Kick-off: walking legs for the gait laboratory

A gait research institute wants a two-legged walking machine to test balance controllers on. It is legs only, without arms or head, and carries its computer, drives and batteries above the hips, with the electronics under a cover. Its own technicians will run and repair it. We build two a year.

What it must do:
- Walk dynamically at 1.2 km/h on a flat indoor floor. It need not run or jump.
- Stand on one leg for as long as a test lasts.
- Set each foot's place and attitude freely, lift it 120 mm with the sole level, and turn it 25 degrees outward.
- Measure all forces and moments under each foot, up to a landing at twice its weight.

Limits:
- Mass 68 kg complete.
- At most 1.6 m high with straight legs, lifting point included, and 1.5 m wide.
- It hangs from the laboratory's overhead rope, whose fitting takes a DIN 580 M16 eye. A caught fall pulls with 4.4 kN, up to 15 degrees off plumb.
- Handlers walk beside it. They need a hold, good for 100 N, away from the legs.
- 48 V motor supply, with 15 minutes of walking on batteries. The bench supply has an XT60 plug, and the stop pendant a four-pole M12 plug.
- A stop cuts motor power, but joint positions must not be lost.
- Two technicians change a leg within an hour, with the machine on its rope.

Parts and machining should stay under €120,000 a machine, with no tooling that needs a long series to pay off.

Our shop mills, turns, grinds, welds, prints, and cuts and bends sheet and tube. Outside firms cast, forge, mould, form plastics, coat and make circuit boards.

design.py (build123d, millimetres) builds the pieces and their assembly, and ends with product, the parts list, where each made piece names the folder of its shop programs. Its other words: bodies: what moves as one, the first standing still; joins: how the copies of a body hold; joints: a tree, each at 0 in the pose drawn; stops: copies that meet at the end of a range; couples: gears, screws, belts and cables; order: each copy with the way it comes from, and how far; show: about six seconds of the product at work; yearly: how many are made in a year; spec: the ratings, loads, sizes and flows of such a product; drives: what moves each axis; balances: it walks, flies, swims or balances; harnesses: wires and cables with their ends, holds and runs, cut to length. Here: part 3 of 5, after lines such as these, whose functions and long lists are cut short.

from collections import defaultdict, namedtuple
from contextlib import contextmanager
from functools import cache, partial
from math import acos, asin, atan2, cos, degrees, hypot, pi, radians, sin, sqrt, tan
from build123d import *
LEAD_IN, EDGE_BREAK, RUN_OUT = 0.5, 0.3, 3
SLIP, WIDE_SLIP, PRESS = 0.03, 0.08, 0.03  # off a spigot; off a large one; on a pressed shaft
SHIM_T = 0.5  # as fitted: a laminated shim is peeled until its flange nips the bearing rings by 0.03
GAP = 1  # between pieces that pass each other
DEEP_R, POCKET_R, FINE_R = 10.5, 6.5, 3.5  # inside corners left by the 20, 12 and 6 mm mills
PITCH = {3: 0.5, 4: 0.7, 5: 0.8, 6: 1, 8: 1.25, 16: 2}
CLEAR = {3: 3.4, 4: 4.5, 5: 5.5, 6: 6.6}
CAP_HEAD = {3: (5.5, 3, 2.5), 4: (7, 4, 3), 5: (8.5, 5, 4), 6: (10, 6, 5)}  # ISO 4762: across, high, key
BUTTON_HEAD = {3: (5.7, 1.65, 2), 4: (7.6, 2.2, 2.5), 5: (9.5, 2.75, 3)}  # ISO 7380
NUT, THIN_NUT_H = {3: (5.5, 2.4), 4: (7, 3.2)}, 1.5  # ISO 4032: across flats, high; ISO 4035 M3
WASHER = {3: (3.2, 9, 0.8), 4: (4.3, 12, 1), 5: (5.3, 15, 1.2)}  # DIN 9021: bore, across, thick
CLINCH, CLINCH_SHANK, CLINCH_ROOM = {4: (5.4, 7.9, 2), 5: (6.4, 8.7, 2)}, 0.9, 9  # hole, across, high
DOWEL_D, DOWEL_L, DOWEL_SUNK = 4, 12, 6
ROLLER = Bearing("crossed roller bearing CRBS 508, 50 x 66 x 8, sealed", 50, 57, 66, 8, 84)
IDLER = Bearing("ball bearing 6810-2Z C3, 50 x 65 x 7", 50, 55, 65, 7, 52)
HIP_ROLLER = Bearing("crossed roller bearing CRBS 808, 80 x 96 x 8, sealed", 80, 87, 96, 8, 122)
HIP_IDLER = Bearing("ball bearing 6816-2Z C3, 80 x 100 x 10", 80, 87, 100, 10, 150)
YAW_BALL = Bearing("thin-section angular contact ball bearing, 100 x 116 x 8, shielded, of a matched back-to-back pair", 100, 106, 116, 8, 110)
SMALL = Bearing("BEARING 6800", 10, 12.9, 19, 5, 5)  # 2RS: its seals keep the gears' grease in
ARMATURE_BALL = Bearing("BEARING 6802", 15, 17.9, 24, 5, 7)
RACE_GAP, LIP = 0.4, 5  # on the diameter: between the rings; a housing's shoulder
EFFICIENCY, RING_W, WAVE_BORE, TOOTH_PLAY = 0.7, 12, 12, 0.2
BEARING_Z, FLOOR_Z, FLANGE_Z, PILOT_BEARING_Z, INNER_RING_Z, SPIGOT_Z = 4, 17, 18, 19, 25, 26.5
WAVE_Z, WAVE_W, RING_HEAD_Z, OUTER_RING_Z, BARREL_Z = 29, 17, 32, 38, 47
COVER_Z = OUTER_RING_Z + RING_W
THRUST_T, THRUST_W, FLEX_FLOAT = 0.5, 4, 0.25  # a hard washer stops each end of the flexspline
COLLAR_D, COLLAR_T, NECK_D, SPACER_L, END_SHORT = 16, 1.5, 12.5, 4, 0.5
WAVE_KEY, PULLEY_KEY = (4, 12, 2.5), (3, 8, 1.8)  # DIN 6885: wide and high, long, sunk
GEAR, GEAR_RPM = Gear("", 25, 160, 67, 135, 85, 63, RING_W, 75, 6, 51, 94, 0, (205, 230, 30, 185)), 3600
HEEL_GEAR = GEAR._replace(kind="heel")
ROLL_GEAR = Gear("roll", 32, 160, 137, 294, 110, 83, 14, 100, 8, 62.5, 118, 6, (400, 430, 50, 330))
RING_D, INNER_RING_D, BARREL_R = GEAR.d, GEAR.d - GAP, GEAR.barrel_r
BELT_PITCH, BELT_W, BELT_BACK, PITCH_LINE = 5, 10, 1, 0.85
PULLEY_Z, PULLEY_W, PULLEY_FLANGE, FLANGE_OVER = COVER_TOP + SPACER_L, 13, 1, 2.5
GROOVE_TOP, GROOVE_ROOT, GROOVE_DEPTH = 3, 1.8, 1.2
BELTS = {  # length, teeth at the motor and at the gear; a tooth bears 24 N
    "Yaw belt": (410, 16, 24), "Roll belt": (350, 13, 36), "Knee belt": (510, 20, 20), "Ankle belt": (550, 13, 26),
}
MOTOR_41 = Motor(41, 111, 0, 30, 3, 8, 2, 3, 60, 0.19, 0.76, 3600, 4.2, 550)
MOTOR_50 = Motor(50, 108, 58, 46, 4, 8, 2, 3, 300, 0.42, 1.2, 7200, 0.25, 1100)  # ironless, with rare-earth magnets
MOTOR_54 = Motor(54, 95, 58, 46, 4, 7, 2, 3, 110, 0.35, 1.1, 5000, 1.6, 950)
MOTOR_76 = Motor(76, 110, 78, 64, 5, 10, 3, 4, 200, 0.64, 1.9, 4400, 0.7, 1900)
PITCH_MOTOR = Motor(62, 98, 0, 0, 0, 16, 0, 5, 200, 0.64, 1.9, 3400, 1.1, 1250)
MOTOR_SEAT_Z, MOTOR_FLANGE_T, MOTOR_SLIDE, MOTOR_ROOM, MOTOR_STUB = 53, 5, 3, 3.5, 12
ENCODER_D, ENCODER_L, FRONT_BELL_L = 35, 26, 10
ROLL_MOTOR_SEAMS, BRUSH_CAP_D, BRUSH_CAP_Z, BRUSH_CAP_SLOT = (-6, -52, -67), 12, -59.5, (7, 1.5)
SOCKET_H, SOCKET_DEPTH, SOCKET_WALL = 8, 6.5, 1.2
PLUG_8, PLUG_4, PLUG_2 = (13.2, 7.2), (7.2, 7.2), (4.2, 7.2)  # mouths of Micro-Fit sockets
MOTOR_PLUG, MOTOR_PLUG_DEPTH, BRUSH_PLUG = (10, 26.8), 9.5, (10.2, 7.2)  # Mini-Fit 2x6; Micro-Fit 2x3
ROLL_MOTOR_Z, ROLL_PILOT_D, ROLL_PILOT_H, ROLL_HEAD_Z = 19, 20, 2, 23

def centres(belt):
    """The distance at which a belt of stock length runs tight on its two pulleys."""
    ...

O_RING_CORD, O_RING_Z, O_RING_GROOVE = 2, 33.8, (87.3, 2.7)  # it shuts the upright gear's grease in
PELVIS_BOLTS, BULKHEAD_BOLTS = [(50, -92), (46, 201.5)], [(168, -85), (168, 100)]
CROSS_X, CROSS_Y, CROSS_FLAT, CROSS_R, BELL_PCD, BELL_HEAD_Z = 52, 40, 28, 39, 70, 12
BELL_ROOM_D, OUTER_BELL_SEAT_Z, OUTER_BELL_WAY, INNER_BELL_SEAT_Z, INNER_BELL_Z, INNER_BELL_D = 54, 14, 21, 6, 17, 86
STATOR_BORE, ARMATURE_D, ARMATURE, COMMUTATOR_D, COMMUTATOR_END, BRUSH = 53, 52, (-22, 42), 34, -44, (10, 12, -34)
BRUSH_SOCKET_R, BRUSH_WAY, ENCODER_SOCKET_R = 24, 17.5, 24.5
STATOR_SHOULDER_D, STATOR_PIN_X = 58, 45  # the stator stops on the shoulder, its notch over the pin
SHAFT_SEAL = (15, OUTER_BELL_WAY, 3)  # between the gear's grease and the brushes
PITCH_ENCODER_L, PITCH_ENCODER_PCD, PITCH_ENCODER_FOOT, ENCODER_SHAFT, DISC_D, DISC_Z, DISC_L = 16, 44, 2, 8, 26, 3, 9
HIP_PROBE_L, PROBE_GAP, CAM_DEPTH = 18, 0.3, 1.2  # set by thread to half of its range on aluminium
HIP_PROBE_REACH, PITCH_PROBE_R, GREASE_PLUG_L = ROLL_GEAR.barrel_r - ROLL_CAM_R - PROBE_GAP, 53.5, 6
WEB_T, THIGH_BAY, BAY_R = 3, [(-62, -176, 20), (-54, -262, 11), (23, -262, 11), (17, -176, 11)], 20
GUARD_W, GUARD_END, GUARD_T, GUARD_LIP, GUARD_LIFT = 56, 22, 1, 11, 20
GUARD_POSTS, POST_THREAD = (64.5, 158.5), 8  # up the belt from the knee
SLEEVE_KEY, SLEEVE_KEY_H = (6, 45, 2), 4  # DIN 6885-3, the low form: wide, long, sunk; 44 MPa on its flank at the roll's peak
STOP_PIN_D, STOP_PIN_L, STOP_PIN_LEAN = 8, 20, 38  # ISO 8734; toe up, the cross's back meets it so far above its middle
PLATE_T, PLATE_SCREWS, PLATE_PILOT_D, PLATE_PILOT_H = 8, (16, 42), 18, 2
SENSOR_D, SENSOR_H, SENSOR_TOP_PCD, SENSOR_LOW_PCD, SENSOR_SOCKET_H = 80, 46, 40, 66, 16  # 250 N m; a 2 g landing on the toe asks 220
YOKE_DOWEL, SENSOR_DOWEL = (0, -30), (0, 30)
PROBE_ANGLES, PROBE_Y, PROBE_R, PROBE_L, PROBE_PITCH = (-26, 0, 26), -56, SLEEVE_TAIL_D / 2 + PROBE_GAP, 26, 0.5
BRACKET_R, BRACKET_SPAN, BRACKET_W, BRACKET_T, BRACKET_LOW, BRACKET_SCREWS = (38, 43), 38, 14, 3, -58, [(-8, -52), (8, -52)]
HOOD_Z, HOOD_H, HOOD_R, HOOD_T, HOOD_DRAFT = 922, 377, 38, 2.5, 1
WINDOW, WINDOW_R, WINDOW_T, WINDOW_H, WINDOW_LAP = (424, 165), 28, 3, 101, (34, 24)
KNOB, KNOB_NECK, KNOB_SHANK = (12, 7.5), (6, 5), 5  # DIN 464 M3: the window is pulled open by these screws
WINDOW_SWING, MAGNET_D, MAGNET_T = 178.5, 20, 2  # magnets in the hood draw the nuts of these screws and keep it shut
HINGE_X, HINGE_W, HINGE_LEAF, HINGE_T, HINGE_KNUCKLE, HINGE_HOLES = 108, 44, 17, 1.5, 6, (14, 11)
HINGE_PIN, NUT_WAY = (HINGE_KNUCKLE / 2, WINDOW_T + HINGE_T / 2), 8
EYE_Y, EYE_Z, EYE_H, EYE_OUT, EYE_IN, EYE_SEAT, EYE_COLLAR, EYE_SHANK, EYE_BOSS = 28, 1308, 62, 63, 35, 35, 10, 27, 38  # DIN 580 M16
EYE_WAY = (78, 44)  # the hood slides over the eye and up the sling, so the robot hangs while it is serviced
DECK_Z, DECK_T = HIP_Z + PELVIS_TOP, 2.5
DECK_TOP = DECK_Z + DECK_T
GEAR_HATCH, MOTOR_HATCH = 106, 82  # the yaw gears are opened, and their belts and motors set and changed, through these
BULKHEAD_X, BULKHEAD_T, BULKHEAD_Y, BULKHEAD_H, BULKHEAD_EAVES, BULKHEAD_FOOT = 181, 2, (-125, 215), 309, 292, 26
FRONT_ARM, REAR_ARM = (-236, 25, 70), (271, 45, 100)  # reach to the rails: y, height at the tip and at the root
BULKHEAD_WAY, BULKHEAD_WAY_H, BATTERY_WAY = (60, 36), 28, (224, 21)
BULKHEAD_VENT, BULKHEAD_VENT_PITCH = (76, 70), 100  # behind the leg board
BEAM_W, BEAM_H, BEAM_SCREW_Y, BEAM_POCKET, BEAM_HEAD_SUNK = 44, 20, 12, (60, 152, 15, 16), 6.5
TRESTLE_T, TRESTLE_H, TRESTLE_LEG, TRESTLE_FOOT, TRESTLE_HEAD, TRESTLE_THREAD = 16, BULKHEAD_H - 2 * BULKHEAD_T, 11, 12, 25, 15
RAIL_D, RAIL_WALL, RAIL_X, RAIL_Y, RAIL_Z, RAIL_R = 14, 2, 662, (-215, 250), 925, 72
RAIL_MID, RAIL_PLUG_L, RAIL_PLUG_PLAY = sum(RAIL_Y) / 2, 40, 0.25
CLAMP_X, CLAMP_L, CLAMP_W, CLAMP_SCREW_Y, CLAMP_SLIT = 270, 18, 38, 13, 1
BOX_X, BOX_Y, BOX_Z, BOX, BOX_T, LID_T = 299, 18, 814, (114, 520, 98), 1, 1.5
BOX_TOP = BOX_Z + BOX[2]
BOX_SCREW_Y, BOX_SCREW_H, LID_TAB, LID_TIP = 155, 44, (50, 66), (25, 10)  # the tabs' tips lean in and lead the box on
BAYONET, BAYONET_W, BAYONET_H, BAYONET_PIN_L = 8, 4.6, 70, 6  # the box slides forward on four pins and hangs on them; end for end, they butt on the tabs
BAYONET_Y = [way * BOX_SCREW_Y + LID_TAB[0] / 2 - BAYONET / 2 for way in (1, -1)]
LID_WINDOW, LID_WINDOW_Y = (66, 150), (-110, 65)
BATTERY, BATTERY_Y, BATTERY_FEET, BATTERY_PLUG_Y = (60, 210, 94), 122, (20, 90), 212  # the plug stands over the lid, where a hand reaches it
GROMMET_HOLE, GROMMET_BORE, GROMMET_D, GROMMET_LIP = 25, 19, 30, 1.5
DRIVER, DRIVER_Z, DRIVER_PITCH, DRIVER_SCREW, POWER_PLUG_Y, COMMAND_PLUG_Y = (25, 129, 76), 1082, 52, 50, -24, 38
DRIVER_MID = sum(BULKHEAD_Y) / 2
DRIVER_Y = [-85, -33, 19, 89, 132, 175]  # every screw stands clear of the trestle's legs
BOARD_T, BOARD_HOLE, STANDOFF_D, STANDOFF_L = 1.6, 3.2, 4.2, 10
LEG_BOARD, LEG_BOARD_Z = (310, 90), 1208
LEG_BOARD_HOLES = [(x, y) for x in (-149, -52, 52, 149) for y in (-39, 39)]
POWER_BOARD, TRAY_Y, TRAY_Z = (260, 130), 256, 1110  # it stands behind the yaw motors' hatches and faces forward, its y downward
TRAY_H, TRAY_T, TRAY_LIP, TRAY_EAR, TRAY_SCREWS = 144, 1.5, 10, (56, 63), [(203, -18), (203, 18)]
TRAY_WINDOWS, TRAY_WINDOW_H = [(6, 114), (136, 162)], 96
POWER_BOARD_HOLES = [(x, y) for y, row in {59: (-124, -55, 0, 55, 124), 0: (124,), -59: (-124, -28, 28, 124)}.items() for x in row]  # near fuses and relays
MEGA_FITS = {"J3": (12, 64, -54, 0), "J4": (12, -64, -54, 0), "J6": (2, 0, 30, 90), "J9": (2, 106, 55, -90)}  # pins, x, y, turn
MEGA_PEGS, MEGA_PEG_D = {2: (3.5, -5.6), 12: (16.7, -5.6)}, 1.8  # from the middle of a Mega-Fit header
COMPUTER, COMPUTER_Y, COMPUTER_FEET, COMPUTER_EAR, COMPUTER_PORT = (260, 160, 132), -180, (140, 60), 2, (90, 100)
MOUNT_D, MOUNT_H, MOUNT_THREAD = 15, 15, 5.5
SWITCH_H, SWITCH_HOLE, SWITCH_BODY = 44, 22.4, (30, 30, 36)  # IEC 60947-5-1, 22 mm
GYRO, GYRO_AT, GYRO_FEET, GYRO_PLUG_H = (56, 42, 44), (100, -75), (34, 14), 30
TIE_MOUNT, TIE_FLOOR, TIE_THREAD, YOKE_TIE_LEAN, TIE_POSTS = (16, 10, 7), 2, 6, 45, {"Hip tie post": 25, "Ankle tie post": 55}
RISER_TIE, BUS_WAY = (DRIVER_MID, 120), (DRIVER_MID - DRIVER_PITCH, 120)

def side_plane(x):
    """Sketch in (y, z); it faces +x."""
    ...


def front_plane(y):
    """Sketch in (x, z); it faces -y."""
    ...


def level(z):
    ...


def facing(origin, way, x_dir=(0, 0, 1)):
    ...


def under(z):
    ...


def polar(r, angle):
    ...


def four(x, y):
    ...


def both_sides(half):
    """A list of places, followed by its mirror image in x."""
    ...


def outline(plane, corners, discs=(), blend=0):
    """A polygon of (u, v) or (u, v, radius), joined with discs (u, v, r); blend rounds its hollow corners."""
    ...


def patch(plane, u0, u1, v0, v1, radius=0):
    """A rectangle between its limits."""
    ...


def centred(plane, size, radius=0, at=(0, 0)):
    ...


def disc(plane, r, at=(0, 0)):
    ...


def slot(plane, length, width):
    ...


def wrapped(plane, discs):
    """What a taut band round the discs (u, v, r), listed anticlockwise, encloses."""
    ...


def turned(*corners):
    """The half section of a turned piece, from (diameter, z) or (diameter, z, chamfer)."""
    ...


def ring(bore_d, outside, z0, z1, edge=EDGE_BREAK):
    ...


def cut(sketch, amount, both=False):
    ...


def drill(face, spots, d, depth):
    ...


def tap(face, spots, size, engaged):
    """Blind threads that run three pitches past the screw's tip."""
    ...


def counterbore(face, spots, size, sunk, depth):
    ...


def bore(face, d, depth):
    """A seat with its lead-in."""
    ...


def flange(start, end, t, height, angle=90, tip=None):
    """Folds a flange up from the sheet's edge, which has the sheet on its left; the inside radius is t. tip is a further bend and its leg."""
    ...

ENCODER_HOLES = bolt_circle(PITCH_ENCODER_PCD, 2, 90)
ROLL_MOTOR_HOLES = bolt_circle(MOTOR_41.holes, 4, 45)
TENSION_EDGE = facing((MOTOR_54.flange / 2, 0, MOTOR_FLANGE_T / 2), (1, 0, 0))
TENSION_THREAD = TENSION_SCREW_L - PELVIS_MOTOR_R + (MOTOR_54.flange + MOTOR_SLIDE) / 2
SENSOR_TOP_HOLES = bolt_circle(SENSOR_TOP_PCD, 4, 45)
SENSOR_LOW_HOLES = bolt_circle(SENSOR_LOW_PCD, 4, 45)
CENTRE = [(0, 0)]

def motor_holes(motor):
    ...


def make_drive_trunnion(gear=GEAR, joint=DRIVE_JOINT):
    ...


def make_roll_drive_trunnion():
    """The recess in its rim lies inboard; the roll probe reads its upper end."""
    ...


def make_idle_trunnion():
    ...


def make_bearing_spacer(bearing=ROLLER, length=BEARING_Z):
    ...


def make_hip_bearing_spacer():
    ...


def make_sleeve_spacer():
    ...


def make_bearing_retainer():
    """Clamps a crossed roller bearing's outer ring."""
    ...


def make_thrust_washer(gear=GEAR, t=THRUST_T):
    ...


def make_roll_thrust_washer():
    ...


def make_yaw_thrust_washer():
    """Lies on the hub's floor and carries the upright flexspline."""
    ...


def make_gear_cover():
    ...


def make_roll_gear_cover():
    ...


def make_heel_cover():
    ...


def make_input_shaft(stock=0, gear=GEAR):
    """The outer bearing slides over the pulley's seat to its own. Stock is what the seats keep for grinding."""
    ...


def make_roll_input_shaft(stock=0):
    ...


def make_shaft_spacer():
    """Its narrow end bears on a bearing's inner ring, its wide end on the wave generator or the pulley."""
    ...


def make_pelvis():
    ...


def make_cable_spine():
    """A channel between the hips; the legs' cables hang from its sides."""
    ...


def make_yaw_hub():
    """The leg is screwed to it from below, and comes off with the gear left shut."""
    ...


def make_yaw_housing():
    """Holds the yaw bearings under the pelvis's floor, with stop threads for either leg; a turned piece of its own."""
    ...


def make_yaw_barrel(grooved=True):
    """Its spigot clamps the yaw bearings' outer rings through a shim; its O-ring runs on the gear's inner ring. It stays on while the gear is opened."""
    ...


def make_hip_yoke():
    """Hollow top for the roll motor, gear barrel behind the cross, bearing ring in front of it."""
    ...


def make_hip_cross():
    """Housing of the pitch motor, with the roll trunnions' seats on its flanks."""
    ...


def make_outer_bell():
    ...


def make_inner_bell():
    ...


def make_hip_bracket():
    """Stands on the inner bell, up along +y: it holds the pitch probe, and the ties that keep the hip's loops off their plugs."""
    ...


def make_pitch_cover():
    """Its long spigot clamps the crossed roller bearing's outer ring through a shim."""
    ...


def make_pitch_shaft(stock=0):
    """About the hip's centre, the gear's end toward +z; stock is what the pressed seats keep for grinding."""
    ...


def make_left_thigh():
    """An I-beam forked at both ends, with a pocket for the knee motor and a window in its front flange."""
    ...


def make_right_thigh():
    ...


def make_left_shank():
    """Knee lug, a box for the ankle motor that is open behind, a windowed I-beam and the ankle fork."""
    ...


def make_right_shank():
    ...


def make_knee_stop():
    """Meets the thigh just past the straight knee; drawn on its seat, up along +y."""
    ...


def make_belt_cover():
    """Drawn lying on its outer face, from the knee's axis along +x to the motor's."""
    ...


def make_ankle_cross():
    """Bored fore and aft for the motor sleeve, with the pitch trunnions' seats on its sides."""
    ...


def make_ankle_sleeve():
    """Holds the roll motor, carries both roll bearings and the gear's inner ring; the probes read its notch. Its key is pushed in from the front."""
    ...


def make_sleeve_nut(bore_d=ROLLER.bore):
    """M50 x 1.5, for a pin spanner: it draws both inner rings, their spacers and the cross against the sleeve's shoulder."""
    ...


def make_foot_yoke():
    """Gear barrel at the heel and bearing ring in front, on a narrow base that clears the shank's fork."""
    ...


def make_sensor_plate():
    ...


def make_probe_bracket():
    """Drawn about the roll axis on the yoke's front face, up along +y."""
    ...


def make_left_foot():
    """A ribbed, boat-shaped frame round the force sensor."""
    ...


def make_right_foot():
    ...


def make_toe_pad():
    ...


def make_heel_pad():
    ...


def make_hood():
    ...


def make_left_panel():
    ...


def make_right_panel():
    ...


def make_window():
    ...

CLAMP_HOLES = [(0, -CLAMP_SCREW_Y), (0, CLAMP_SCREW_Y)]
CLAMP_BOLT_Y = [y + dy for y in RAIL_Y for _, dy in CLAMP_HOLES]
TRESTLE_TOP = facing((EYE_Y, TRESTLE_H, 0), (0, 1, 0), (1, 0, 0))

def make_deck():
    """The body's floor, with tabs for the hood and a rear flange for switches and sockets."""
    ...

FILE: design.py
def bulkhead(side):
    """Girder of deck and rails and heat sink of six drivers, drawn lying on its outer face."""
    t, (y0, y1), inset = BULKHEAD_T, BULKHEAD_Y, BULKHEAD_X - BULKHEAD_BOLTS[0][0]
    low, high = 2 * t, BULKHEAD_H - 2 * t
    head = (EYE_Y - BEAM_W / 2, EYE_Y + BEAM_W / 2)

    def laid(spots):
        return [(-side * y, *rest) for y, *rest in spots]

    with BuildPart() as plate:
        extrude(outline(level(0), laid([
            (REAR_ARM[0], low), (*REAR_ARM[:2], DEEP_R), (y1, REAR_ARM[2], BAY_R), (y1, BULKHEAD_EAVES, DEEP_R), (head[1], high - LIP), (head[1], high),
            (head[0], high), (head[0], high - LIP), (y0, BULKHEAD_EAVES, DEEP_R), (y0, FRONT_ARM[2], BAY_R), (*FRONT_ARM[:2], DEEP_R), (FRONT_ARM[0], low)])), t)
        for foot in ((FRONT_ARM[0], -GEAR_HATCH / 2), (GEAR_HATCH / 2, REAR_ARM[0])):
            flange(*sorted(laid([(y, low) for y in foot])), t, BULKHEAD_FOOT)
        flange(*sorted(laid([(y, high) for y in head]), reverse=True), t, BULKHEAD_FOOT)
        drill(front_plane(0), laid([(y, inset) for _, y in BULKHEAD_BOLTS]), CLEAR[6], t)
        drill(front_plane(0), laid([(y, inset) for y in CLAMP_BOLT_Y]), CLEAR[5], t)
        drill(front_plane(BULKHEAD_H - t), laid([(EYE_Y + way * BEAM_SCREW_Y, inset) for way in (1, -1)]), CLEAR[6], t)
        drill(level(t), laid([(y, DRIVER_Z - DECK_TOP + way * DRIVER_SCREW) for y in DRIVER_Y for way in (1, -1)]), CLEAR[4], t)
        drill(level(t), laid([(DRIVER_MID + y, LEG_BOARD_Z - DECK_TOP + z) for y, z in LEG_BOARD_HOLES]), STANDOFF_D, t)
        drill(level(t), laid([(y, TRAY_Z - DECK_TOP + z) for y, z in TRAY_SCREWS]), CLEAR[4], t)
        drill(level(t), laid([RISER_TIE]), CLEAR[3], t)
        drill(level(t), laid([BUS_WAY, BATTERY_WAY]), GROMMET_HOLE, t)
        cut(centred(level(0), BULKHEAD_WAY, DEEP_R, (-side * DRIVER_MID, BULKHEAD_WAY_H)), t)
        for spot in laid([(DRIVER_MID + k * BULKHEAD_VENT_PITCH, LEG_BOARD_Z - DECK_TOP) for k in (-1, 0, 1)]):
            cut(centred(level(0), BULKHEAD_VENT, DEEP_R, spot), t)
    return plate.part


def make_left_bulkhead():
    return bulkhead(1)


def make_right_bulkhead():
    return bulkhead(-1)


def make_board_tray():
    """Spans the bulkheads and carries the power board; drawn lying on its back."""
    t = TRAY_T
    x, y, ear = BULKHEAD_X - BULKHEAD_T - 2 * t, TRAY_H / 2 - 2 * t, TRAY_EAR[0] / 2
    with BuildPart() as tray:
        extrude(patch(level(0), t - x, x - t, -y, y), t)
        extrude(patch(level(0), -x, x, -ear, ear), t)
        for way in (1, -1):
            flange((way * x, -way * ear), (way * x, way * ear), t, TRAY_EAR[1])
            flange((way * (x - t), way * y), (way * (t - x), way * y), t, TRAY_LIP)
            for near, far in TRAY_WINDOWS:
                cut(patch(level(0), way * near, way * far, -TRAY_WINDOW_H / 2, TRAY_WINDOW_H / 2, DEEP_R), t)
        drill(level(t), POWER_BOARD_HOLES, STANDOFF_D, t)
        drill(side_plane(BULKHEAD_X), [(v, TRAY_Y - u) for u, v in TRAY_SCREWS], CLINCH[4][0], 2 * BULKHEAD_X)
    return tray.part


def make_trestle():
    """Stands on two of the pelvis's screws and carries an end of the beam; drawn lying, the robot's y along x."""
    sides = []
    for way, (_, bolt) in zip((-1, 1), BULKHEAD_BOLTS):
        toe, ankle, head, neck = bolt + way * TRESTLE_FOOT, bolt - way * TRESTLE_FOOT, EYE_Y + way * BEAM_W / 2, TRESTLE_H - TRESTLE_HEAD
        heel = ankle - way * TRESTLE_LEG + (ankle - head) * TRESTLE_FOOT / (neck - TRESTLE_FOOT)
        sides.append([
            (head, TRESTLE_H), (head, neck), (ankle, TRESTLE_FOOT, POCKET_R), (toe, TRESTLE_FOOT), (toe, 0), (heel, 0), (head - way * TRESTLE_LEG, neck, POCKET_R)])
    with BuildPart() as trestle:
        extrude(outline(level(0), sides[0] + sides[1][::-1]), TRESTLE_T / 2, both=True)
        drill(front_plane(0), [(y, 0) for _, y in BULKHEAD_BOLTS], CLEAR[6], TRESTLE_FOOT)
        tap(TRESTLE_TOP, both_sides([(BEAM_SCREW_Y, 0)]), 6, TRESTLE_THREAD)
    return trestle.part


def make_top_beam():
    """Spans the trestles; its plinth fills the hood's slot, and its boss seats the DIN 580 M16 eye."""
    seat, roof = (z - DECK_TOP - BULKHEAD_H for z in (EYE_Z, HOOD_Z + HOOD_H))
    near, far, half, depth = BEAM_POCKET
    with BuildPart() as beam:
        extrude(centred(level(0), (2 * BULKHEAD_X, BEAM_W), FINE_R), BEAM_H)
        extrude(slot(level(0), *[size - 2 * GAP for size in EYE_WAY]), roof)
        revolve(turned((0, BEAM_H), (EYE_BOSS, BEAM_H), (EYE_BOSS, seat, LEAD_IN), (0, seat)), Axis.Z)
        for way in (1, -1):
            cut(patch(level(BEAM_H), way * near, way * far, -half, half, DEEP_R), -depth)
        drill(level(seat), CENTRE, 16, seat)
        counterbore(level(BEAM_H), four(BULKHEAD_BOLTS[0][0], BEAM_SCREW_Y), 6, BEAM_HEAD_SUNK, BEAM_H)
    return beam.part


def make_outrigger():
    """The front or rear half of the guard hoop, in one length from side to side."""
    with BuildPart() as hoop:
        with BuildLine() as path:
            FilletPolyline(*both_sides([(RAIL_X, -EDGE_BREAK), (RAIL_X, RAIL_Y[0] - RAIL_MID)]), radius=RAIL_R)
        with BuildSketch(facing((RAIL_X, -EDGE_BREAK, 0), (0, -1, 0))):
            Circle(RAIL_D / 2)
            Circle(RAIL_D / 2 - RAIL_WALL, mode=Mode.SUBTRACT)
        sweep(path=path.line)
    return hoop.part


def make_rail_plug():
    """Bonded into both halves of the hoop."""
    d, half = RAIL_D - 2 * RAIL_WALL - RAIL_PLUG_PLAY, RAIL_PLUG_L / 2
    with BuildPart() as pin:
        revolve(turned((0, -half), (d, -half, GAP), (d, half, GAP), (0, half)), Axis.Z)
    return pin.part


def clamp_half(height, hole=CLEAR[5]):
    with BuildPart() as half:
        extrude(patch(side_plane(0), -CLAMP_W / 2, CLAMP_W / 2, CLAMP_SLIT / 2, height), CLAMP_L / 2, both=True)
        drill(side_plane(CLAMP_L / 2), CENTRE, RAIL_D, CLAMP_L)
        drill(level(height), CLAMP_HOLES, hole, height)
    return half.part


def make_rail_saddle():
    return clamp_half(DECK_Z - RAIL_Z)


def make_rail_cap():
    return clamp_half(RAIL_Z - BOX_TOP)


def make_tapped_rail_cap():
    return clamp_half(RAIL_Z - BOX_TOP, 5)


def make_battery_box():
    """Its front wall slides under the lid."""
    t, (width, length, height) = BOX_T, BOX
    x, y, relief = width / 2 - 2 * t, length / 2 - 2 * t, 2 * t
    with BuildPart() as box:
        extrude(patch(level(0), -x, x, -y, y), t)
        for way in (1, -1):
            flange((way * x, -way * (y - relief)), (way * x, way * (y - relief)), t, height)
            flange((way * (x - relief), way * y), (-way * (x - relief), way * y), t, height - (way < 0) * (LID_T + LEAD_IN))
        drill(level(t), four(x, y), 2 * relief, t)
        drill(side_plane(width / 2), [(way * BOX_SCREW_Y, BOX_SCREW_H) for way in (1, -1)], CLEAR[4], width)
        drill(side_plane(width / 2), [(v, BAYONET_H) for v in BAYONET_Y], STANDOFF_D, width)
        drill(level(t), [(u, BATTERY_Y - BOX_Y + v) for u, v in four(*BATTERY_FEET)], CLEAR[4], t)
    return box.part


def make_box_lid():
    """Drawn upside down; it has clamp holes for either side of the robot."""
    t, (width, length, height) = LID_T, BOX
    x, y, half = width / 2 - BOX_T - 2 * t, length / 2 - 2 * BOX_T, LID_TAB[0] / 2
    with BuildPart() as lid:
        extrude(patch(level(0), t - x, x - t, -length / 2, y, FINE_R), t)
        for u, v in four(1, BOX_SCREW_Y):
            extrude(patch(level(0), 0, u * x, v - half, v + half), t)
            flange((u * x, v - u * half), (u * x, v + u * half), t, LID_TAB[1], tip=LID_TIP)
        for v in BAYONET_Y:
            cut(slot(facing((0, v + BAYONET / 2, height - BAYONET_H), (1, 0, 0), (0, 1, 0)), BAYONET + BAYONET_W, BAYONET_W), width, both=True)
        for v in LID_WINDOW_Y:
            cut(centred(level(0), LID_WINDOW, DEEP_R, (0, v)), t)
        drill(side_plane(width / 2), [(way * BOX_SCREW_Y, height - BOX_SCREW_H) for way in (1, -1)], CLINCH[4][0], width)
        drill(level(t), both_sides([(BOX_X - CLAMP_X, v - BOX_Y) for v in CLAMP_BOLT_Y]), CLINCH[5][0], t)
        drill(level(t), [(0, BATTERY_PLUG_Y - BOX_Y)], GROMMET_D, t)
    return lid.part


def bare_board(size, holes):
    with BuildPart() as board:
        extrude(centred(level(0), size), BOARD_T)
        drill(level(BOARD_T), holes, BOARD_HOLE, BOARD_T)
    return board.part


def make_leg_board():
    return bare_board(LEG_BOARD, LEG_BOARD_HOLES)


def make_power_board():
    bare = bare_board(POWER_BOARD, POWER_BOARD_HOLES)
    with BuildPart() as board:
        add(bare)
        for pins, x, y, turn in MEGA_FITS.values():
            header = facing((x, y, BOARD_T), (0, 0, 1), (*polar(1, turn), 0))
            drill(header, [MEGA_PEGS[pins]], MEGA_PEG_D, BOARD_T)
    return board.part


# ================================================================ bought pieces
def thread(size, start, end, male=False, pitch=None):
    return {"male": male, "d": size, "pitch": pitch or PITCH[size], "from": list(start), "to": list(end)}


def threads(size, spots, z0, z1):
    return [thread(size, (*spot, z0), (*spot, z1)) for spot in spots]


def hexagon(plane, across_flats):
    with BuildSketch(plane) as sketch:
        RegularPolygon(across_flats / 2, 6, major_radius=False)
    return sketch.sketch


def socket(face, mouth, height=SOCKET_H, depth=SOCKET_DEPTH):
    extrude(centred(face, [size + 2 * SOCKET_WALL for size in mouth]), height)
    cut(centred(face.offset(height), mouth), -depth)


def plain_ring(bore_d, outside, width, edge=0):
    with BuildPart() as piece:
        revolve(ring(bore_d, outside, 0, width, edge) if edge else turned((bore_d, 0), (outside, 0), (outside, width), (bore_d, width)), Axis.Z)
    return piece.part


def make_screw(size, length, button=False):
    across, high, key = (BUTTON_HEAD if button else CAP_HEAD)[size]
    head = [(across, high / 6), (0.85 * across, high / 2), (1.2 * key, high)] if button else [(across, high, high / 10)]
    with BuildPart() as screw:
        revolve(turned((0, -length), (size, -length, size / 8), (size, 0), (across, 0), *head, (0, high)), Axis.Z)
        cut(hexagon(level(high), key), -high / 2)
    return screw.part


def make_nut(size, high):
    with BuildPart() as nut:
        extrude(hexagon(level(0), NUT[size][0]), high)
        drill(under(0), CENTRE, size, high)
    return nut.part


def make_knob():
    with BuildPart() as knob:
        revolve(turned(
            (0, -KNOB_SHANK), (3, -KNOB_SHANK, EDGE_BREAK), (3, 0), (KNOB_NECK[0], 0), KNOB_NECK,
            (KNOB[0], KNOB_NECK[1], EDGE_BREAK), (*KNOB, EDGE_BREAK), (0, KNOB[1])), Axis.Z)
    return knob.part


def make_clinch_nut(size):
    shank, across, high = CLINCH[size]
    with BuildPart() as nut:
        revolve(turned((size, -CLINCH_SHANK), (shank, -CLINCH_SHANK), (shank, 0), (across, 0), (across, high), (size, high)), Axis.Z)
    return nut.part


def make_dowel(d=DOWEL_D, length=DOWEL_L):
    with BuildPart() as dowel:
        revolve(turned((0, 0), (d, 0, LEAD_IN), (d, length, LEAD_IN), (0, length)), Axis.Z)
    return dowel.part


def make_key(key, height=None):
    with BuildPart() as piece:
        extrude(slot(level(0), key[1], key[0]), height or key[0])
    return piece.part


def make_grease_plug():
    with BuildPart() as screw:
        revolve(turned((0, -GREASE_PLUG_L), (5, -GREASE_PLUG_L, LEAD_IN), (5, 0, EDGE_BREAK), (0, 0)), Axis.Z)
        cut(hexagon(level(0), 2.5), -GREASE_PLUG_L / 2)
    return screw.part


def make_o_ring():
    with BuildPart() as seal:
        Torus((INNER_RING_D + O_RING_CORD) / 2, O_RING_CORD / 2)
    return seal.part


def make_race(bearing, outer):
    bore_d, split_d, outside, width = bearing[1:5]
    seat, inside = (outside, split_d + RACE_GAP) if outer else (bore_d, split_d)
    edge = LEAD_IN if bore_d > 20 else EDGE_BREAK
    row = [(inside, width / 2 + GAP), (inside + 2 * GAP, width / 2), (inside, width / 2 - GAP)]
    with BuildPart() as race:
        revolve(turned((inside, 0), (seat, 0, edge), (seat, width, edge), (inside, width), *row), Axis.Z)
    return race.part

def hub_keyway(bore_d, key_w, z0, z1):
    cut(patch(level(z0), 0, bore_d / 2 + key_w / 2, -key_w / 2, key_w / 2), z1 - z0)


def make_inner_ring(gear):
    low = INNER_RING_Z + gear.lift
    with BuildPart() as spline:
        revolve(ring(gear.bore, gear.d - GAP, low, low + gear.ring_w, LEAD_IN), Axis.Z)
        counterbore(level(low + gear.ring_w), gear.ring_holes, 4, INNER_RING_Z + gear.ring_w - RING_HEAD_Z, gear.ring_w)
    return spline.part


def make_outer_ring(gear):
    top = COVER_Z + gear.rise
    with BuildPart() as spline:
        revolve(ring(gear.bore + TOOTH_PLAY, gear.d - SLIP, top - gear.ring_w, top, LEAD_IN), Axis.Z)
        drill(level(top), gear.ring_holes, 4, gear.ring_w)
    return spline.part


def make_flexspline(gear):
    """Round and without teeth, like its rings."""
    low, top, inside = SPIGOT_Z + gear.lift + THRUST_T + FLEX_FLOAT, COVER_Z + gear.rise - THRUST_T - FLEX_FLOAT, gear.bore - 2 * GAP
    with BuildPart() as spline:
        revolve(turned((inside, low), (gear.bore, low), (gear.bore, top), (inside, top)), Axis.Z)
    return spline.part


def make_wave_generator(gear, bore_d, key_w):
    """A cam with two thin ball bearings."""
    low, top, inside = WAVE_Z + gear.lift, WAVE_Z + WAVE_W + gear.rise, gear.bore - 2 * GAP
    middle, rim, cam = (low + top) / 2, inside - TOOTH_PLAY, inside - COLLAR_D
    with BuildPart() as wave:
        revolve(turned(
            (bore_d, low, LEAD_IN), (rim, low, LEAD_IN), (rim, middle - GAP), (cam, middle - GAP),
            (cam, middle + GAP), (rim, middle + GAP), (rim, top, LEAD_IN), (bore_d, top)), Axis.Z)
        hub_keyway(bore_d, key_w, low, top)
    return wave.part


def pulley_d(teeth):
    return teeth * BELT_PITCH / pi - PITCH_LINE


def make_pulley(teeth, bore_d, key_w, flanged):
    r = pulley_d(teeth) / 2
    with BuildPart() as pulley:
        with BuildSketch():
            Circle(r)
            with PolarLocations(r - GROOVE_DEPTH / 2, teeth):
                Trapezoid(GROOVE_TOP, GROOVE_DEPTH, degrees(atan2(2 * GROOVE_DEPTH, GROOVE_TOP - GROOVE_ROOT)), rotation=90, mode=Mode.SUBTRACT)
        extrude(amount=PULLEY_W)
        for z in (0, PULLEY_W - PULLEY_FLANGE) if flanged else ():
            extrude(disc(level(z), r + FLANGE_OVER), PULLEY_FLANGE)
        drill(level(PULLEY_W), CENTRE, bore_d, PULLEY_W)
        hub_keyway(bore_d, key_w, 0, PULLEY_W)
    return pulley.part


def make_belt(belt):
    """From the gear's pulley along +x to the motor's; without its teeth."""
    def band(over):
        return wrapped(level(0), [(0, 0, pulley_d(BELTS[belt][2]) / 2 + over), (centres(belt), 0, pulley_d(BELTS[belt][1]) / 2 + over)])

    with BuildPart() as loop:
        extrude(band(BELT_BACK), BELT_W / 2, both=True)
        cut(band(0), BELT_W, both=True)
    return loop.part


def armature_room(motor):
    drill(level(-MOTOR_STUB), CENTRE, 0.7 * motor.d + GAP, motor.length / 2 + 2 * GAP)


def seams(d, *heights):
    """Corners of the V grooves where a motor's bells and can meet."""
    return [corner for z in heights for corner in ((d, z + LEAD_IN), (d - GAP, z), (d, z - LEAD_IN))]


def make_motor(motor):
    """The case hangs below its flange, which lies on z = 0; encoder and socket follow."""
    d, tail = motor.d, -motor.length
    with BuildPart() as case:
        revolve(turned(
            (0, 0), (d, 0), *seams(d, -FRONT_BELL_L, 0.6 * tail), (d, tail, GAP),
            (ENCODER_D, tail), (ENCODER_D, tail - ENCODER_L, 2 * GAP), (0, tail - ENCODER_L)), Axis.Z)
        extrude(centred(level(0), (motor.flange, motor.flange), FINE_R), MOTOR_FLANGE_T)
        for spot in motor_holes(motor):
            cut(slot(Plane((*spot, 0)), CLEAR[motor.screw] + MOTOR_SLIDE, CLEAR[motor.screw]), MOTOR_FLANGE_T)
        if motor == MOTOR_54:
            tap(TENSION_EDGE, CENTRE, 3, TENSION_THREAD)
        drill(level(MOTOR_FLANGE_T), CENTRE, motor.shaft + 2 * SLIP, MOTOR_STUB + MOTOR_FLANGE_T)
        armature_room(motor)
        cut(centred(under(tail - ENCODER_L), MOTOR_PLUG), -MOTOR_PLUG_DEPTH)
    return case.part


def make_roll_motor():
    """Face-mounted on z = 0, the encoder inside its case."""
    motor = MOTOR_41
    with BuildPart() as case:
        revolve(turned(
            (0, ROLL_PILOT_H), (ROLL_PILOT_D - SLIP, ROLL_PILOT_H, LEAD_IN), (ROLL_PILOT_D - SLIP, 0), (motor.d, 0, LEAD_IN),
            *seams(motor.d, *ROLL_MOTOR_SEAMS), (motor.d, -motor.length, 2 * GAP), (0, -motor.length)), Axis.Z)
        for way in (1, -1):  # slotted brush caps, sunk in the rear bell
            cap = facing((way * motor.d / 2, 0, BRUSH_CAP_Z), (way, 0, 0), (0, 1, 1))
            drill(cap, CENTRE, BRUSH_CAP_D, 1.5 * GAP)
            cut(centred(cap, BRUSH_CAP_SLOT), -2.5 * GAP)
        drill(level(0), ROLL_MOTOR_HOLES, motor.screw, 2 * motor.screw)
        drill(level(ROLL_PILOT_H), CENTRE, motor.shaft + 2 * SLIP, MOTOR_STUB + ROLL_PILOT_H)
        armature_room(motor)
        cut(centred(under(-motor.length), MOTOR_PLUG), -MOTOR_PLUG_DEPTH)
    return case.part


def make_motor_shaft(motor, seat, width):
    """Armature and shaft, with a collar under the seat, its key and its tapped end."""
    end, collar, head = seat + width - END_SHORT, motor.shaft + 2 * COLLAR_T, -MOTOR_STUB - GAP
    with BuildPart() as shaft:
        revolve(turned(
            (0, head - motor.length / 2), (0.7 * motor.d, head - motor.length / 2), (0.7 * motor.d, head), (motor.shaft, head),
            (motor.shaft, seat - LEAD_IN), (collar, seat - LEAD_IN),
            (collar, seat), (motor.shaft, seat), (motor.shaft, end, LEAD_IN), (0, end)), Axis.Z)
        extrude(slot(facing((motor.shaft / 2 - 0.6 * motor.key, 0, seat + width / 2), (1, 0, 0)), width - LIP, motor.key), motor.key)
        tap(level(end), CENTRE, motor.end, 7)
    return shaft.part


def make_pitch_stator():
    """Magnet ring with its two brushes and their socket, about the hip's centre, the gear toward +z."""
    half, root, (brush_w, brush_l, brush_z) = PITCH_MOTOR.length / 2, COMMUTATOR_END - GAP, BRUSH
    with BuildPart() as stator:
        revolve(ring(STATOR_BORE, PITCH_MOTOR.d - SLIP, -half, half, LEAD_IN), Axis.Z)
        extrude(centred(level(brush_z), (STATOR_BORE + GAP, brush_w)), brush_l / 2, both=True)
        drill(level(half), CENTRE, COMMUTATOR_D + TOOTH_PLAY, 2 * half)
        socket(under(root).shift_origin((BRUSH_SOCKET_R, 0, root)), BRUSH_PLUG, root + CROSS_X + INNER_BELL_Z)
        cut(centred(level(STATOR_PIN_X - DOWEL_D), (DOWEL_L, DOWEL_D + WIDE_SLIP), at=(-PITCH_MOTOR.d / 2, 0)), half)
    return stator.part


def make_pitch_armature():
    with BuildPart() as armature:
        revolve(turned(
            (PITCH_MOTOR.shaft, COMMUTATOR_END), (COMMUTATOR_D, COMMUTATOR_END, LEAD_IN), (COMMUTATOR_D, ARMATURE[0]),
            (ARMATURE_D, ARMATURE[0], LIP), (ARMATURE_D, ARMATURE[1], LIP), (PITCH_MOTOR.shaft, ARMATURE[1], LEAD_IN)), Axis.Z)
    return armature.part


def make_pitch_encoder():
    with BuildPart() as encoder:
        revolve(turned((0, 0), (ENCODER_D, 0), (ENCODER_D, PITCH_ENCODER_L, 2 * GAP), (0, PITCH_ENCODER_L)), Axis.Z)
        extrude(centred(level(0), (2 * LIP, PITCH_ENCODER_PCD + 2 * LIP), FINE_R), PITCH_ENCODER_FOOT)
        socket(Plane((-ENCODER_SOCKET_R, 0, 0)), PLUG_8)
        drill(level(PITCH_ENCODER_FOOT), ENCODER_HOLES, CLEAR[3], PITCH_ENCODER_FOOT)
        drill(under(0), CENTRE, DISC_D + GAP, DISC_Z + DISC_L + GAP)
    return encoder.part


def make_force_sensor():
    with BuildPart() as sensor:
        revolve(turned((0, 0), (SENSOR_D, 0, LEAD_IN), (SENSOR_D, SENSOR_H, GAP), (0, SENSOR_H)), Axis.Z)
        socket(facing((0, GAP - SENSOR_D / 2, SENSOR_SOCKET_H), (0, -1, 0), (1, 0, 0)), PLUG_8)
        bore(level(SENSOR_H), PLATE_PILOT_D, PLATE_PILOT_H + GAP)
        tap(level(SENSOR_H), SENSOR_TOP_HOLES, 5, 8)
        tap(under(0), SENSOR_LOW_HOLES, 5, 8)
        for z in (DOWEL_SUNK, SENSOR_H):
            drill(level(z), [SENSOR_DOWEL], DOWEL_D - 0.01, DOWEL_SUNK)
    return sensor.part


def make_probe(length, reach):
    """Its face is at z = 0; the lock nut is on it."""
    with BuildPart() as probe:
        revolve(turned((0, 0), (5, 0, EDGE_BREAK), (5, length), (0, length)), Axis.Z)
        extrude(hexagon(level(reach), NUT[4][0]), NUT[3][1])
    return probe.part


def make_post(size, length, stud):
    with BuildPart() as post:
        extrude(hexagon(level(0), NUT[size][0]), length)
        extrude(disc(level(0), size / 2), -stud)
        drill(level(length), CENTRE, size, stud + GAP)
    return post.part


def make_tie_mount():
    """The cable runs along x over its two saddles."""
    with BuildPart() as mount:
        extrude(centred(level(0), TIE_MOUNT[:2], GAP), TIE_MOUNT[2])
        counterbore(level(TIE_MOUNT[2]), CENTRE, 3, TIE_MOUNT[2] - TIE_FLOOR, TIE_MOUNT[2])
        cut(centred(front_plane(0), (LIP, TIE_FLOOR), at=(0, TIE_MOUNT[2] / 2 + LEAD_IN)), TIE_MOUNT[1], both=True)
    return mount.part


def make_eye():
    stock = (EYE_OUT - EYE_IN) / 2
    with BuildPart() as eye:
        revolve(turned((0, -EYE_SHANK), (16, -EYE_SHANK, GAP), (16, 0), (EYE_SEAT, 0), (EYE_SEAT, EYE_COLLAR / 2), (stock + LIP, EYE_COLLAR), (0, EYE_COLLAR)), Axis.Z)
        with Locations(front_plane(0).location * Pos(0, EYE_H - EYE_OUT / 2)):
            Torus(EYE_IN / 2 + stock / 2, stock / 2)
    return eye.part


def make_hinge_leaf(way):
    """A cranked hinge about x: the upper leaf lies on the hood, the lower one on the window."""
    lift, pin = (0 if way > 0 else WINDOW_T), HINGE_PIN
    spans = [(-HINGE_W / 2, -HINGE_W / 4), (HINGE_W / 4, HINGE_W / 2)] if way > 0 else [(-HINGE_W / 4, HINGE_W / 4)]
    with BuildPart() as leaf:
        extrude(patch(level(lift), -HINGE_W / 2, HINGE_W / 2, pin[0], way * HINGE_LEAF), HINGE_T)
        cut(disc(side_plane(0), HINGE_KNUCKLE / 2, pin), HINGE_W, both=True)
        for x0, x1 in spans:
            extrude(disc(side_plane(x0), HINGE_KNUCKLE / 2, pin), x1 - x0)
        drill(level(lift + HINGE_T), [(x * HINGE_HOLES[0], way * HINGE_HOLES[1]) for x in (1, -1)], CLEAR[3], HINGE_T)
    return leaf.part


DRIVER_POWER, DRIVER_COMMAND, XT60, D_SUB_15, D_SUB_9 = (15.4, 71.5), (6.1, 25.2), (15.9, 8.6), (40, 15.4), (31.5, 15.4)  # socket mouths
XT60_PITCH, XT60_PIN = 7.2, 3.5


def make_driver():
    """Stands on its narrow back; power socket below, command socket above."""
    with BuildPart() as driver:
        extrude(centred(level(0), DRIVER[:2], GAP), DRIVER[2])
        drill(under(0), [(0, DRIVER_SCREW), (0, -DRIVER_SCREW)], 4, POST_THREAD)
        for y, mouth in ((POWER_PLUG_Y, DRIVER_POWER), (COMMAND_PLUG_Y, DRIVER_COMMAND)):
            cut(centred(level(DRIVER[2]), mouth, at=(0, y)), -SOCKET_H - LEAD_IN)
    return driver.part


def make_computer():
    """A card rack with six cards, whose fronts show behind the window."""
    width, depth, height = COMPUTER
    with BuildPart() as rack:
        extrude(centred(level(0), (width, depth), FINE_R), height)
        extrude(centred(level(0), (2 * COMPUTER_FEET[0] + MOUNT_D, depth), FINE_R), COMPUTER_EAR)
        drill(level(COMPUTER_EAR), four(*COMPUTER_FEET), CLEAR[4], COMPUTER_EAR)
        for card in range(1, 6):
            cut(centred(front_plane(-depth / 2), (width - 2 * MOUNT_D, 2 * GAP), at=(0, card * height / 6)), -2 * GAP)
        for x, mouth in ((COMPUTER_PORT[0], D_SUB_15), (0, D_SUB_9), (-COMPUTER_PORT[0], D_SUB_15)):
            cut(centred(front_plane(depth / 2), mouth, at=(x, COMPUTER_PORT[1])), SOCKET_DEPTH)
            extrude(centred(front_plane(depth / 2), [size / 2 for size in mouth], at=(x, COMPUTER_PORT[1])), SOCKET_DEPTH)
        cut(centred(front_plane(depth / 2), PLUG_8, at=(0, GYRO_PLUG_H)), SOCKET_DEPTH)
    return rack.part


def make_gyro():
    with BuildPart() as unit:
        extrude(centred(level(0), GYRO[:2], FINE_R), GYRO[2])
        extrude(centred(level(0), (2 * (GYRO_FEET[0] + LIP), GYRO[1]), FINE_R), COMPUTER_EAR)
        drill(level(COMPUTER_EAR), four(*GYRO_FEET), CLEAR[4], COMPUTER_EAR)
        cut(centred(side_plane(-GYRO[0] / 2), PLUG_8, at=(0, GYRO_PLUG_H)), SOCKET_DEPTH)
    return unit.part


def make_rubber_mount():
    with BuildPart() as mount:
        extrude(disc(level(0), MOUNT_D / 2), MOUNT_H)
        for face in (level(MOUNT_H), under(0)):
            drill(face, CENTRE, 4, MOUNT_THREAD + GAP)
    return mount.part


def xt60_socket(face):
    cut(centred(face, XT60), -SOCKET_H - LEAD_IN)
    for pin in both_sides([(XT60_PITCH / 2, 0)]):
        extrude(disc(face, XT60_PIN / 2, pin), -SOCKET_H - LEAD_IN)


def make_battery():
    with BuildPart() as pack:
        extrude(centred(level(0), BATTERY[:2], DEEP_R), BATTERY[2])
        drill(under(0), four(*BATTERY_FEET), 4, POST_THREAD)
        xt60_socket(Plane((0, BATTERY_PLUG_Y - BATTERY_Y, BATTERY[2])))
    return pack.part


def make_grommet():
    with BuildPart() as grommet:
        revolve(turned(
            (GROMMET_BORE, -LIP, GAP), (GROMMET_HOLE - GAP, -LIP), (GROMMET_HOLE + GAP, 0), (GROMMET_HOLE, 0), (GROMMET_HOLE, DECK_T),
            (GROMMET_D, DECK_T), (GROMMET_D, DECK_T + GROMMET_LIP, GAP), (GROMMET_BORE, DECK_T + GROMMET_LIP, GAP)), Axis.Z)
    return grommet.part


def make_long_grommet(way):
    def rim(z, over):
        return centred(level(z), [size + 2 * over for size in way], DEEP_R + over)

    with BuildPart() as grommet:
        extrude(rim(0, 0), DECK_T)
        extrude(rim(DECK_T, DECK_T), GROMMET_LIP)
        extrude(rim(0, LEAD_IN), -GROMMET_LIP)
        cut(rim(0, -2 * GAP), LIP, both=True)
    return grommet.part


def make_magnet():
    with BuildPart() as magnet:
        extrude(disc(level(0), MAGNET_D / 2), MAGNET_T)
    return magnet.part


def make_switch_head(kind):
    """The panel's face is z = 0; the neck screws into the contact block."""
    bezel, high = SWITCH_BODY[0], 2 * LIP
    with BuildPart() as head:
        revolve(turned((0, -high), (22, -high), (22, 0), (bezel, 0), (bezel, high, GAP), (0, high)), Axis.Z)
        if kind == "Stop switch":
            revolve(turned((0, high), (22, high), (22, high + LIP), (40, high + LIP), (40, 2 * high + LIP, FINE_R), (0, 2 * high + LIP)), Axis.Z)
        elif kind == "Main switch":
            extrude(centred(level(high), (LIP, bezel - LIP), GAP), high)
        elif kind == "Inlet":
            cut(centred(level(high), XT60), -SOCKET_H)
        else:
            drill(level(high), CENTRE, 12, SOCKET_H)
    return head.part


def make_contact_block(mouth):
    with BuildPart() as block:
        extrude(centred(level(0), SWITCH_BODY[:2], FINE_R), -SWITCH_BODY[2])
        drill(level(0), CENTRE, 22, 2 * LIP)
        if mouth == XT60:
            xt60_socket(under(-SWITCH_BODY[2]))
        else:
            cut(centred(level(-SWITCH_BODY[2]), mouth), SOCKET_DEPTH)
    return block.part


# ================================================================ list of pieces
PIECES, MAKERS = {}, {}
HARD, SOFT, SHEET, STEEL, STRIP = "aluminium 7075-T6", "aluminium 6061-T6", "aluminium 5052-H32", "alloy steel 42CrMo4", "spring steel"
CREAM = "#ece6d2 paint"


def made(name, maker, material, finish="aluminium"):
    MAKERS[name] = maker
    PIECES[name] = {"folder": name.lower().replace(" ", "_"), "material": material, "finish": finish}


def bought(name, maker, what, finish=None, grams=None, **more):
    MAKERS[name] = maker
    PIECES[name] = {"bought": what, **({"finish": finish} if finish else {}), **({"grams": grams} if grams else {}), **more}


made("Pelvis", make_pelvis, SOFT)
made("Cable spine", make_cable_spine, SHEET)
made("Yaw hub", make_yaw_hub, HARD)
made("Yaw housing", make_yaw_housing, HARD)
made("Yaw barrel", make_yaw_barrel, HARD)
made("Hip yoke", make_hip_yoke, HARD)
made("Hip cross", make_hip_cross, HARD)
made("Outer bell", make_outer_bell, HARD)
made("Inner bell", make_inner_bell, HARD)
made("Hip bracket", make_hip_bracket, SOFT)
made("Pitch cover", make_pitch_cover, HARD)
made("Pitch shaft", make_pitch_shaft, STEEL, "blackened steel")
made("Drive trunnion", make_drive_trunnion, HARD)
made("Idle trunnion", make_idle_trunnion, HARD, "black anodised aluminium")
made("Bearing spacer", make_bearing_spacer, HARD)
made("Hip bearing spacer", make_hip_bearing_spacer, HARD)
made("Bearing retainer", make_bearing_retainer, HARD)
made("Thrust washer", make_thrust_washer, STRIP, "steel")
made("Roll thrust washer", make_roll_thrust_washer, STRIP, "steel")
made("Yaw thrust washer", make_yaw_thrust_washer, STRIP, "steel")
made("Roll drive trunnion", make_roll_drive_trunnion, HARD)
made("Roll gear cover", make_roll_gear_cover, HARD)
made("Roll input shaft", make_roll_input_shaft, STEEL, "blackened steel")
made("Gear cover", make_gear_cover, HARD)
made("Heel cover", make_heel_cover, HARD)
made("Input shaft", make_input_shaft, STEEL, "blackened steel")
made("Shaft spacer", make_shaft_spacer, "stainless steel 303", "stainless steel")
made("Left thigh", make_left_thigh, HARD, CREAM)
made("Right thigh", make_right_thigh, HARD, CREAM)
made("Left shank", make_left_shank, HARD, CREAM)
made("Right shank", make_right_shank, HARD, CREAM)
made("Knee stop", make_knee_stop, HARD, CREAM)
made("Belt cover", make_belt_cover, SHEET)
made("Ankle cross", make_ankle_cross, HARD)
made("Ankle sleeve", make_ankle_sleeve, HARD)
made("Sleeve spacer", make_sleeve_spacer, HARD)
made("Sleeve nut", make_sleeve_nut, HARD)
made("Foot yoke", make_foot_yoke, HARD)
made("Sensor plate", make_sensor_plate, HARD)
made("Probe bracket", make_probe_bracket, SOFT)
made("Left foot", make_left_foot, HARD)
made("Right foot", make_right_foot, HARD)
made("Toe pad", make_toe_pad, "rubber NR", "#6b665c rubber")
made("Heel pad", make_heel_pad, "rubber NR", "#6b665c rubber")
made("Hood", make_hood, "ABS", CREAM)
made("Left panel", make_left_panel, SHEET, "#c3c6b8 paint")
made("Right panel", make_right_panel, SHEET, "#c3c6b8 paint")
made("Window", make_window, "acrylic", "#38332f plastic")  # smoked and see-through
made("Deck", make_deck, SHEET)
made("Left bulkhead", make_left_bulkhead, SHEET)
made("Right bulkhead", make_right_bulkhead, SHEET)
made("Board tray", make_board_tray, SHEET)
made("Trestle", make_trestle, HARD)
made("Top beam", make_top_beam, HARD)
made("Outrigger", make_outrigger, HARD)
made("Rail plug", make_rail_plug, HARD)
made("Rail saddle", make_rail_saddle, SOFT)
made("Rail cap", make_rail_cap, SOFT)
made("Tapped rail cap", make_tapped_rail_cap, SOFT)
made("Battery box", make_battery_box, SHEET)
made("Box lid", make_box_lid, SHEET)
made("Leg board", make_leg_board, "FR4", "green plastic")
made("Power board", make_power_board, "FR4", "green plastic")

for unit, hub in ((GEAR, (WAVE_BORE, WAVE_KEY[0])), (ROLL_GEAR, (WAVE_BORE, WAVE_KEY[0])), (HEEL_GEAR, (MOTOR_41.shaft, MOTOR_41.key))):
    title = f"flat strain wave reducer with two ball rows, type FR, size {unit.size}, {unit.ratio}:1, {unit.rated} N m rated, {unit.peak} N m repeated peak"
    face_z = COVER_Z + unit.rise
    bought(unit.piece("inner gear ring"), partial(make_inner_ring, unit), title, "steel", unit.grams[0])
    bought(unit.piece("outer gear ring"), partial(make_outer_ring, unit), title, "steel", unit.grams[1], threads=threads(4, unit.ring_holes, face_z, face_z - unit.ring_w))
    bought(unit.piece("flexspline"), partial(make_flexspline, unit), title, "steel", unit.grams[2])
    bought(unit.piece("wave generator"), partial(make_wave_generator, unit, *hub), title, "steel", unit.grams[3])

BEARINGS = {"Roller": ROLLER, "Idler": IDLER, "Hip roller": HIP_ROLLER, "Hip idler": HIP_IDLER, "Yaw": YAW_BALL, "Shaft": SMALL, "Armature": ARMATURE_BALL}
for kind, sizes in BEARINGS.items():
    bought(f"{kind} bearing inner", partial(make_race, sizes, False), sizes.name, "steel", round(0.4 * sizes.grams))
    bought(f"{kind} bearing outer", partial(make_race, sizes, True), sizes.name, "steel", round(0.6 * sizes.grams))
for kind, sizes in (("Hub shim", (100.2, 105)), ("Yaw shim", (109, 115.8)), ("Pitch shim", (90, 95.8))):
    bought(kind, partial(plain_ring, *sizes, SHIM_T), "laminated shim ring {} x {} x 1, peels by 0.025".format(*sizes), "stainless steel", material="stainless steel 304")
bought("Yaw O-ring", make_o_ring, f"ORING {INNER_RING_D}x{O_RING_CORD}", "black rubber", material="rubber NBR")
bought("Shaft seal", partial(plain_ring, *SHAFT_SEAL), "rotary shaft seal G {} x {} x {}, NBR".format(*SHAFT_SEAL), "black rubber", 1, material="rubber NBR")

PULLEY_SEAT, WAVE_SEAT = PULLEY_Z - MOTOR_SEAT_Z, WAVE_Z - ROLL_MOTOR_Z
for unit, seat_z, seat_w in ((MOTOR_41, WAVE_SEAT, WAVE_W), *[(motor, PULLEY_SEAT, PULLEY_W) for motor in (MOTOR_50, MOTOR_54, MOTOR_76)]):
    title = f"DC servo motor {unit.d} mm, 48 V {unit.watts} W, {unit.rated} N m rated, {unit.peak} N m peak, {unit.amps} A, {unit.ohms} ohm, with 500-line RS-422 encoder"
    tip_z = seat_z + seat_w - END_SHORT
    if unit.flange:
        edge = {"threads": [thread(3, TENSION_EDGE.origin, TENSION_EDGE.offset(-TENSION_THREAD).origin)]} if unit == MOTOR_54 else {}
        bought(f"Motor {unit.d}", partial(make_motor, unit), title, "black paint", round(0.7 * unit.grams), **edge)
    else:
        bought(f"Motor {unit.d}", make_roll_motor, title, "black paint", round(0.7 * unit.grams), threads=threads(unit.screw, ROLL_MOTOR_HOLES, 0, -2 * unit.screw))
    bought(f"Motor {unit.d} rotor", partial(make_motor_shaft, unit, seat_z, seat_w), title, "steel", round(0.3 * unit.grams), threads=threads(unit.end, CENTRE, tip_z, tip_z - 8.5))
FRAMELESS = f"frameless DC servo motor {PITCH_MOTOR.d} mm, 48 V {PITCH_MOTOR.watts} W, {PITCH_MOTOR.rated} N m rated, {PITCH_MOTOR.peak} N m peak"
bought("Pitch stator", make_pitch_stator, FRAMELESS, "blackened steel", round(0.44 * PITCH_MOTOR.grams))
bought("Pitch armature", make_pitch_armature, FRAMELESS, "copper", round(0.56 * PITCH_MOTOR.grams))
bought("Pitch encoder", make_pitch_encoder, "optical encoder kit, 500 lines, 5 V, RS-422, 8 mm bore", "black plastic", 20)
bought("Encoder disc", partial(plain_ring, ENCODER_SHAFT, DISC_D, DISC_L), "optical encoder kit, 500 lines, 5 V, RS-422, 8 mm bore", "aluminium", 6)

for kind, (belt_l, *_) in BELTS.items():
    bought(kind, partial(make_belt, kind), f"timing belt {BELT_W} T5-{belt_l}", "black rubber", round(belt_l / 40), material="rubber")

for m, sizes in WASHER.items():
    bought(f"Large washer M{m}", partial(plain_ring, *sizes), f"large washer DIN 9021 M{m}", "zinc steel", material="steel")
for m, (_, nut_h) in NUT.items():
    bought(f"Nut M{m}", partial(make_nut, m, nut_h), f"ISO4032 M{m}")
bought("Thin nut M3", partial(make_nut, 3, THIN_NUT_H), "ISO4035 M3")
for m in CLINCH:
    bought(f"Clinch nut M{m}", partial(make_clinch_nut, m), f"CLINCH M{m}")
for kind, length in (("Standoff", STANDOFF_L), ("Bayonet pin", BAYONET_PIN_L)):
    bought(kind, partial(plain_ring, 3, STANDOFF_D, length), f"STANDOFF M3x{length}")
bought("Stop pin", partial(make_dowel, STOP_PIN_D, STOP_PIN_L), f"hardened dowel pin ISO 8734 {STOP_PIN_D} x {STOP_PIN_L}", "steel", 8)
bought("Dowel", make_dowel, f"ISO2338 {DOWEL_D}x{DOWEL_L}")
bought("Hard dowel", make_dowel, f"hardened dowel pin ISO 8734 {DOWEL_D} x {DOWEL_L}", "steel", 1.2)
bought("Grease plug", make_grease_plug, f"socket screw plug M5 x {PROBE_PITCH} x {GREASE_PLUG_L}", "blackened steel", 0.7,
       threads=[thread(5, (0, 0, 0), (0, 0, -GREASE_PLUG_L), True, PROBE_PITCH)])
bought("Sleeve key", partial(make_key, SLEEVE_KEY, SLEEVE_KEY_H), "parallel key DIN 6885-3 A 6 x 4 x 45", "steel", 8)
bought("Wave key", partial(make_key, WAVE_KEY), "parallel key DIN 6885 A 4 x 4 x 12", "steel", 1.4)
bought("Pulley key", partial(make_key, PULLEY_KEY), "parallel key DIN 6885 A 3 x 3 x 8", "steel", 0.5)
bought("Force sensor", make_force_sensor, f"six-axis force and torque sensor, {SENSOR_D} mm, 4000 N, 250 N m, with amplifier, 12 V, outputs 0 to 5 V", "aluminium", 600,
       threads=threads(5, SENSOR_TOP_HOLES, SENSOR_H, SENSOR_H - 10) + threads(5, SENSOR_LOW_HOLES, 0, 10))
for kind, length, reach, weight in (("Probe", PROBE_L, BRACKET_R[1] - PROBE_R, 5), ("Hip probe", HIP_PROBE_L, HIP_PROBE_REACH, 3)):
    bought(kind, partial(make_probe, length, reach), f"inductive proximity sensor M5 x {PROBE_PITCH} x {length}, 1.5 mm on steel, NPN, 12 V, with lock nut and lead",
           "stainless steel", weight, threads=[thread(5, (0, 0, reach), (0, 0, 0), True, PROBE_PITCH)])
for kind, m, length, stud in (("Cover post", 4, GUARD_LIFT, POST_THREAD), *[(name, 3, long, TIE_THREAD) for name, long in TIE_POSTS.items()]):
    bought(kind, partial(make_post, m, length, stud), f"hexagon spacer M{m} x {length}, male and female", "zinc steel", material="steel",
           threads=[thread(m, (0, 0, 0), (0, 0, -stud), True), thread(m, (0, 0, length), (0, 0, length - stud - GAP))])
bought("Tie mount", make_tie_mount, "screw-on cable tie mount, M3", "white plastic", 1, material="PA6")
bought("Lifting eye", make_eye, "eye bolt DIN 580 M16", "zinc steel", 280, threads=[thread(16, (0, 0, 0), (0, 0, -EYE_SHANK), True)])
bought("Hinge upper leaf", partial(make_hinge_leaf, 1), f"cranked torque hinge {HINGE_W} mm, 0.2 N m, stainless", "stainless steel", 11)
bought("Hinge lower leaf", partial(make_hinge_leaf, -1), f"cranked torque hinge {HINGE_W} mm, 0.2 N m, stainless", "stainless steel", 12)
bought("Servo driver", make_driver, "PWM servo driver for DC motors, 20 to 80 V, 8 A continuous, 20 A peak, with I2t limit, current limit input and separate 5 V logic supply",
       "black paint", 280, threads=threads(4, [(0, DRIVER_SCREW), (0, -DRIVER_SCREW)], 0, POST_THREAD))
bought("Computer", make_computer, "microcomputer in a six-slot card rack, with watchdog output and fused 12 V outputs, 12 V 18 W", "aluminium", 1900)
bought("Attitude sensor", make_gyro, "attitude sensor with three rate gyros and three accelerometers, RS-422, 12 V 1.8 W", "black paint", 180)
bought("Rubber mount", make_rubber_mount, "rubber vibration mount 15 x 15, M4 female both ends", "black rubber", 7,
       threads=threads(4, CENTRE, 0, MOUNT_THREAD + GAP) + threads(4, CENTRE, MOUNT_H, MOUNT_H - MOUNT_THREAD - GAP))
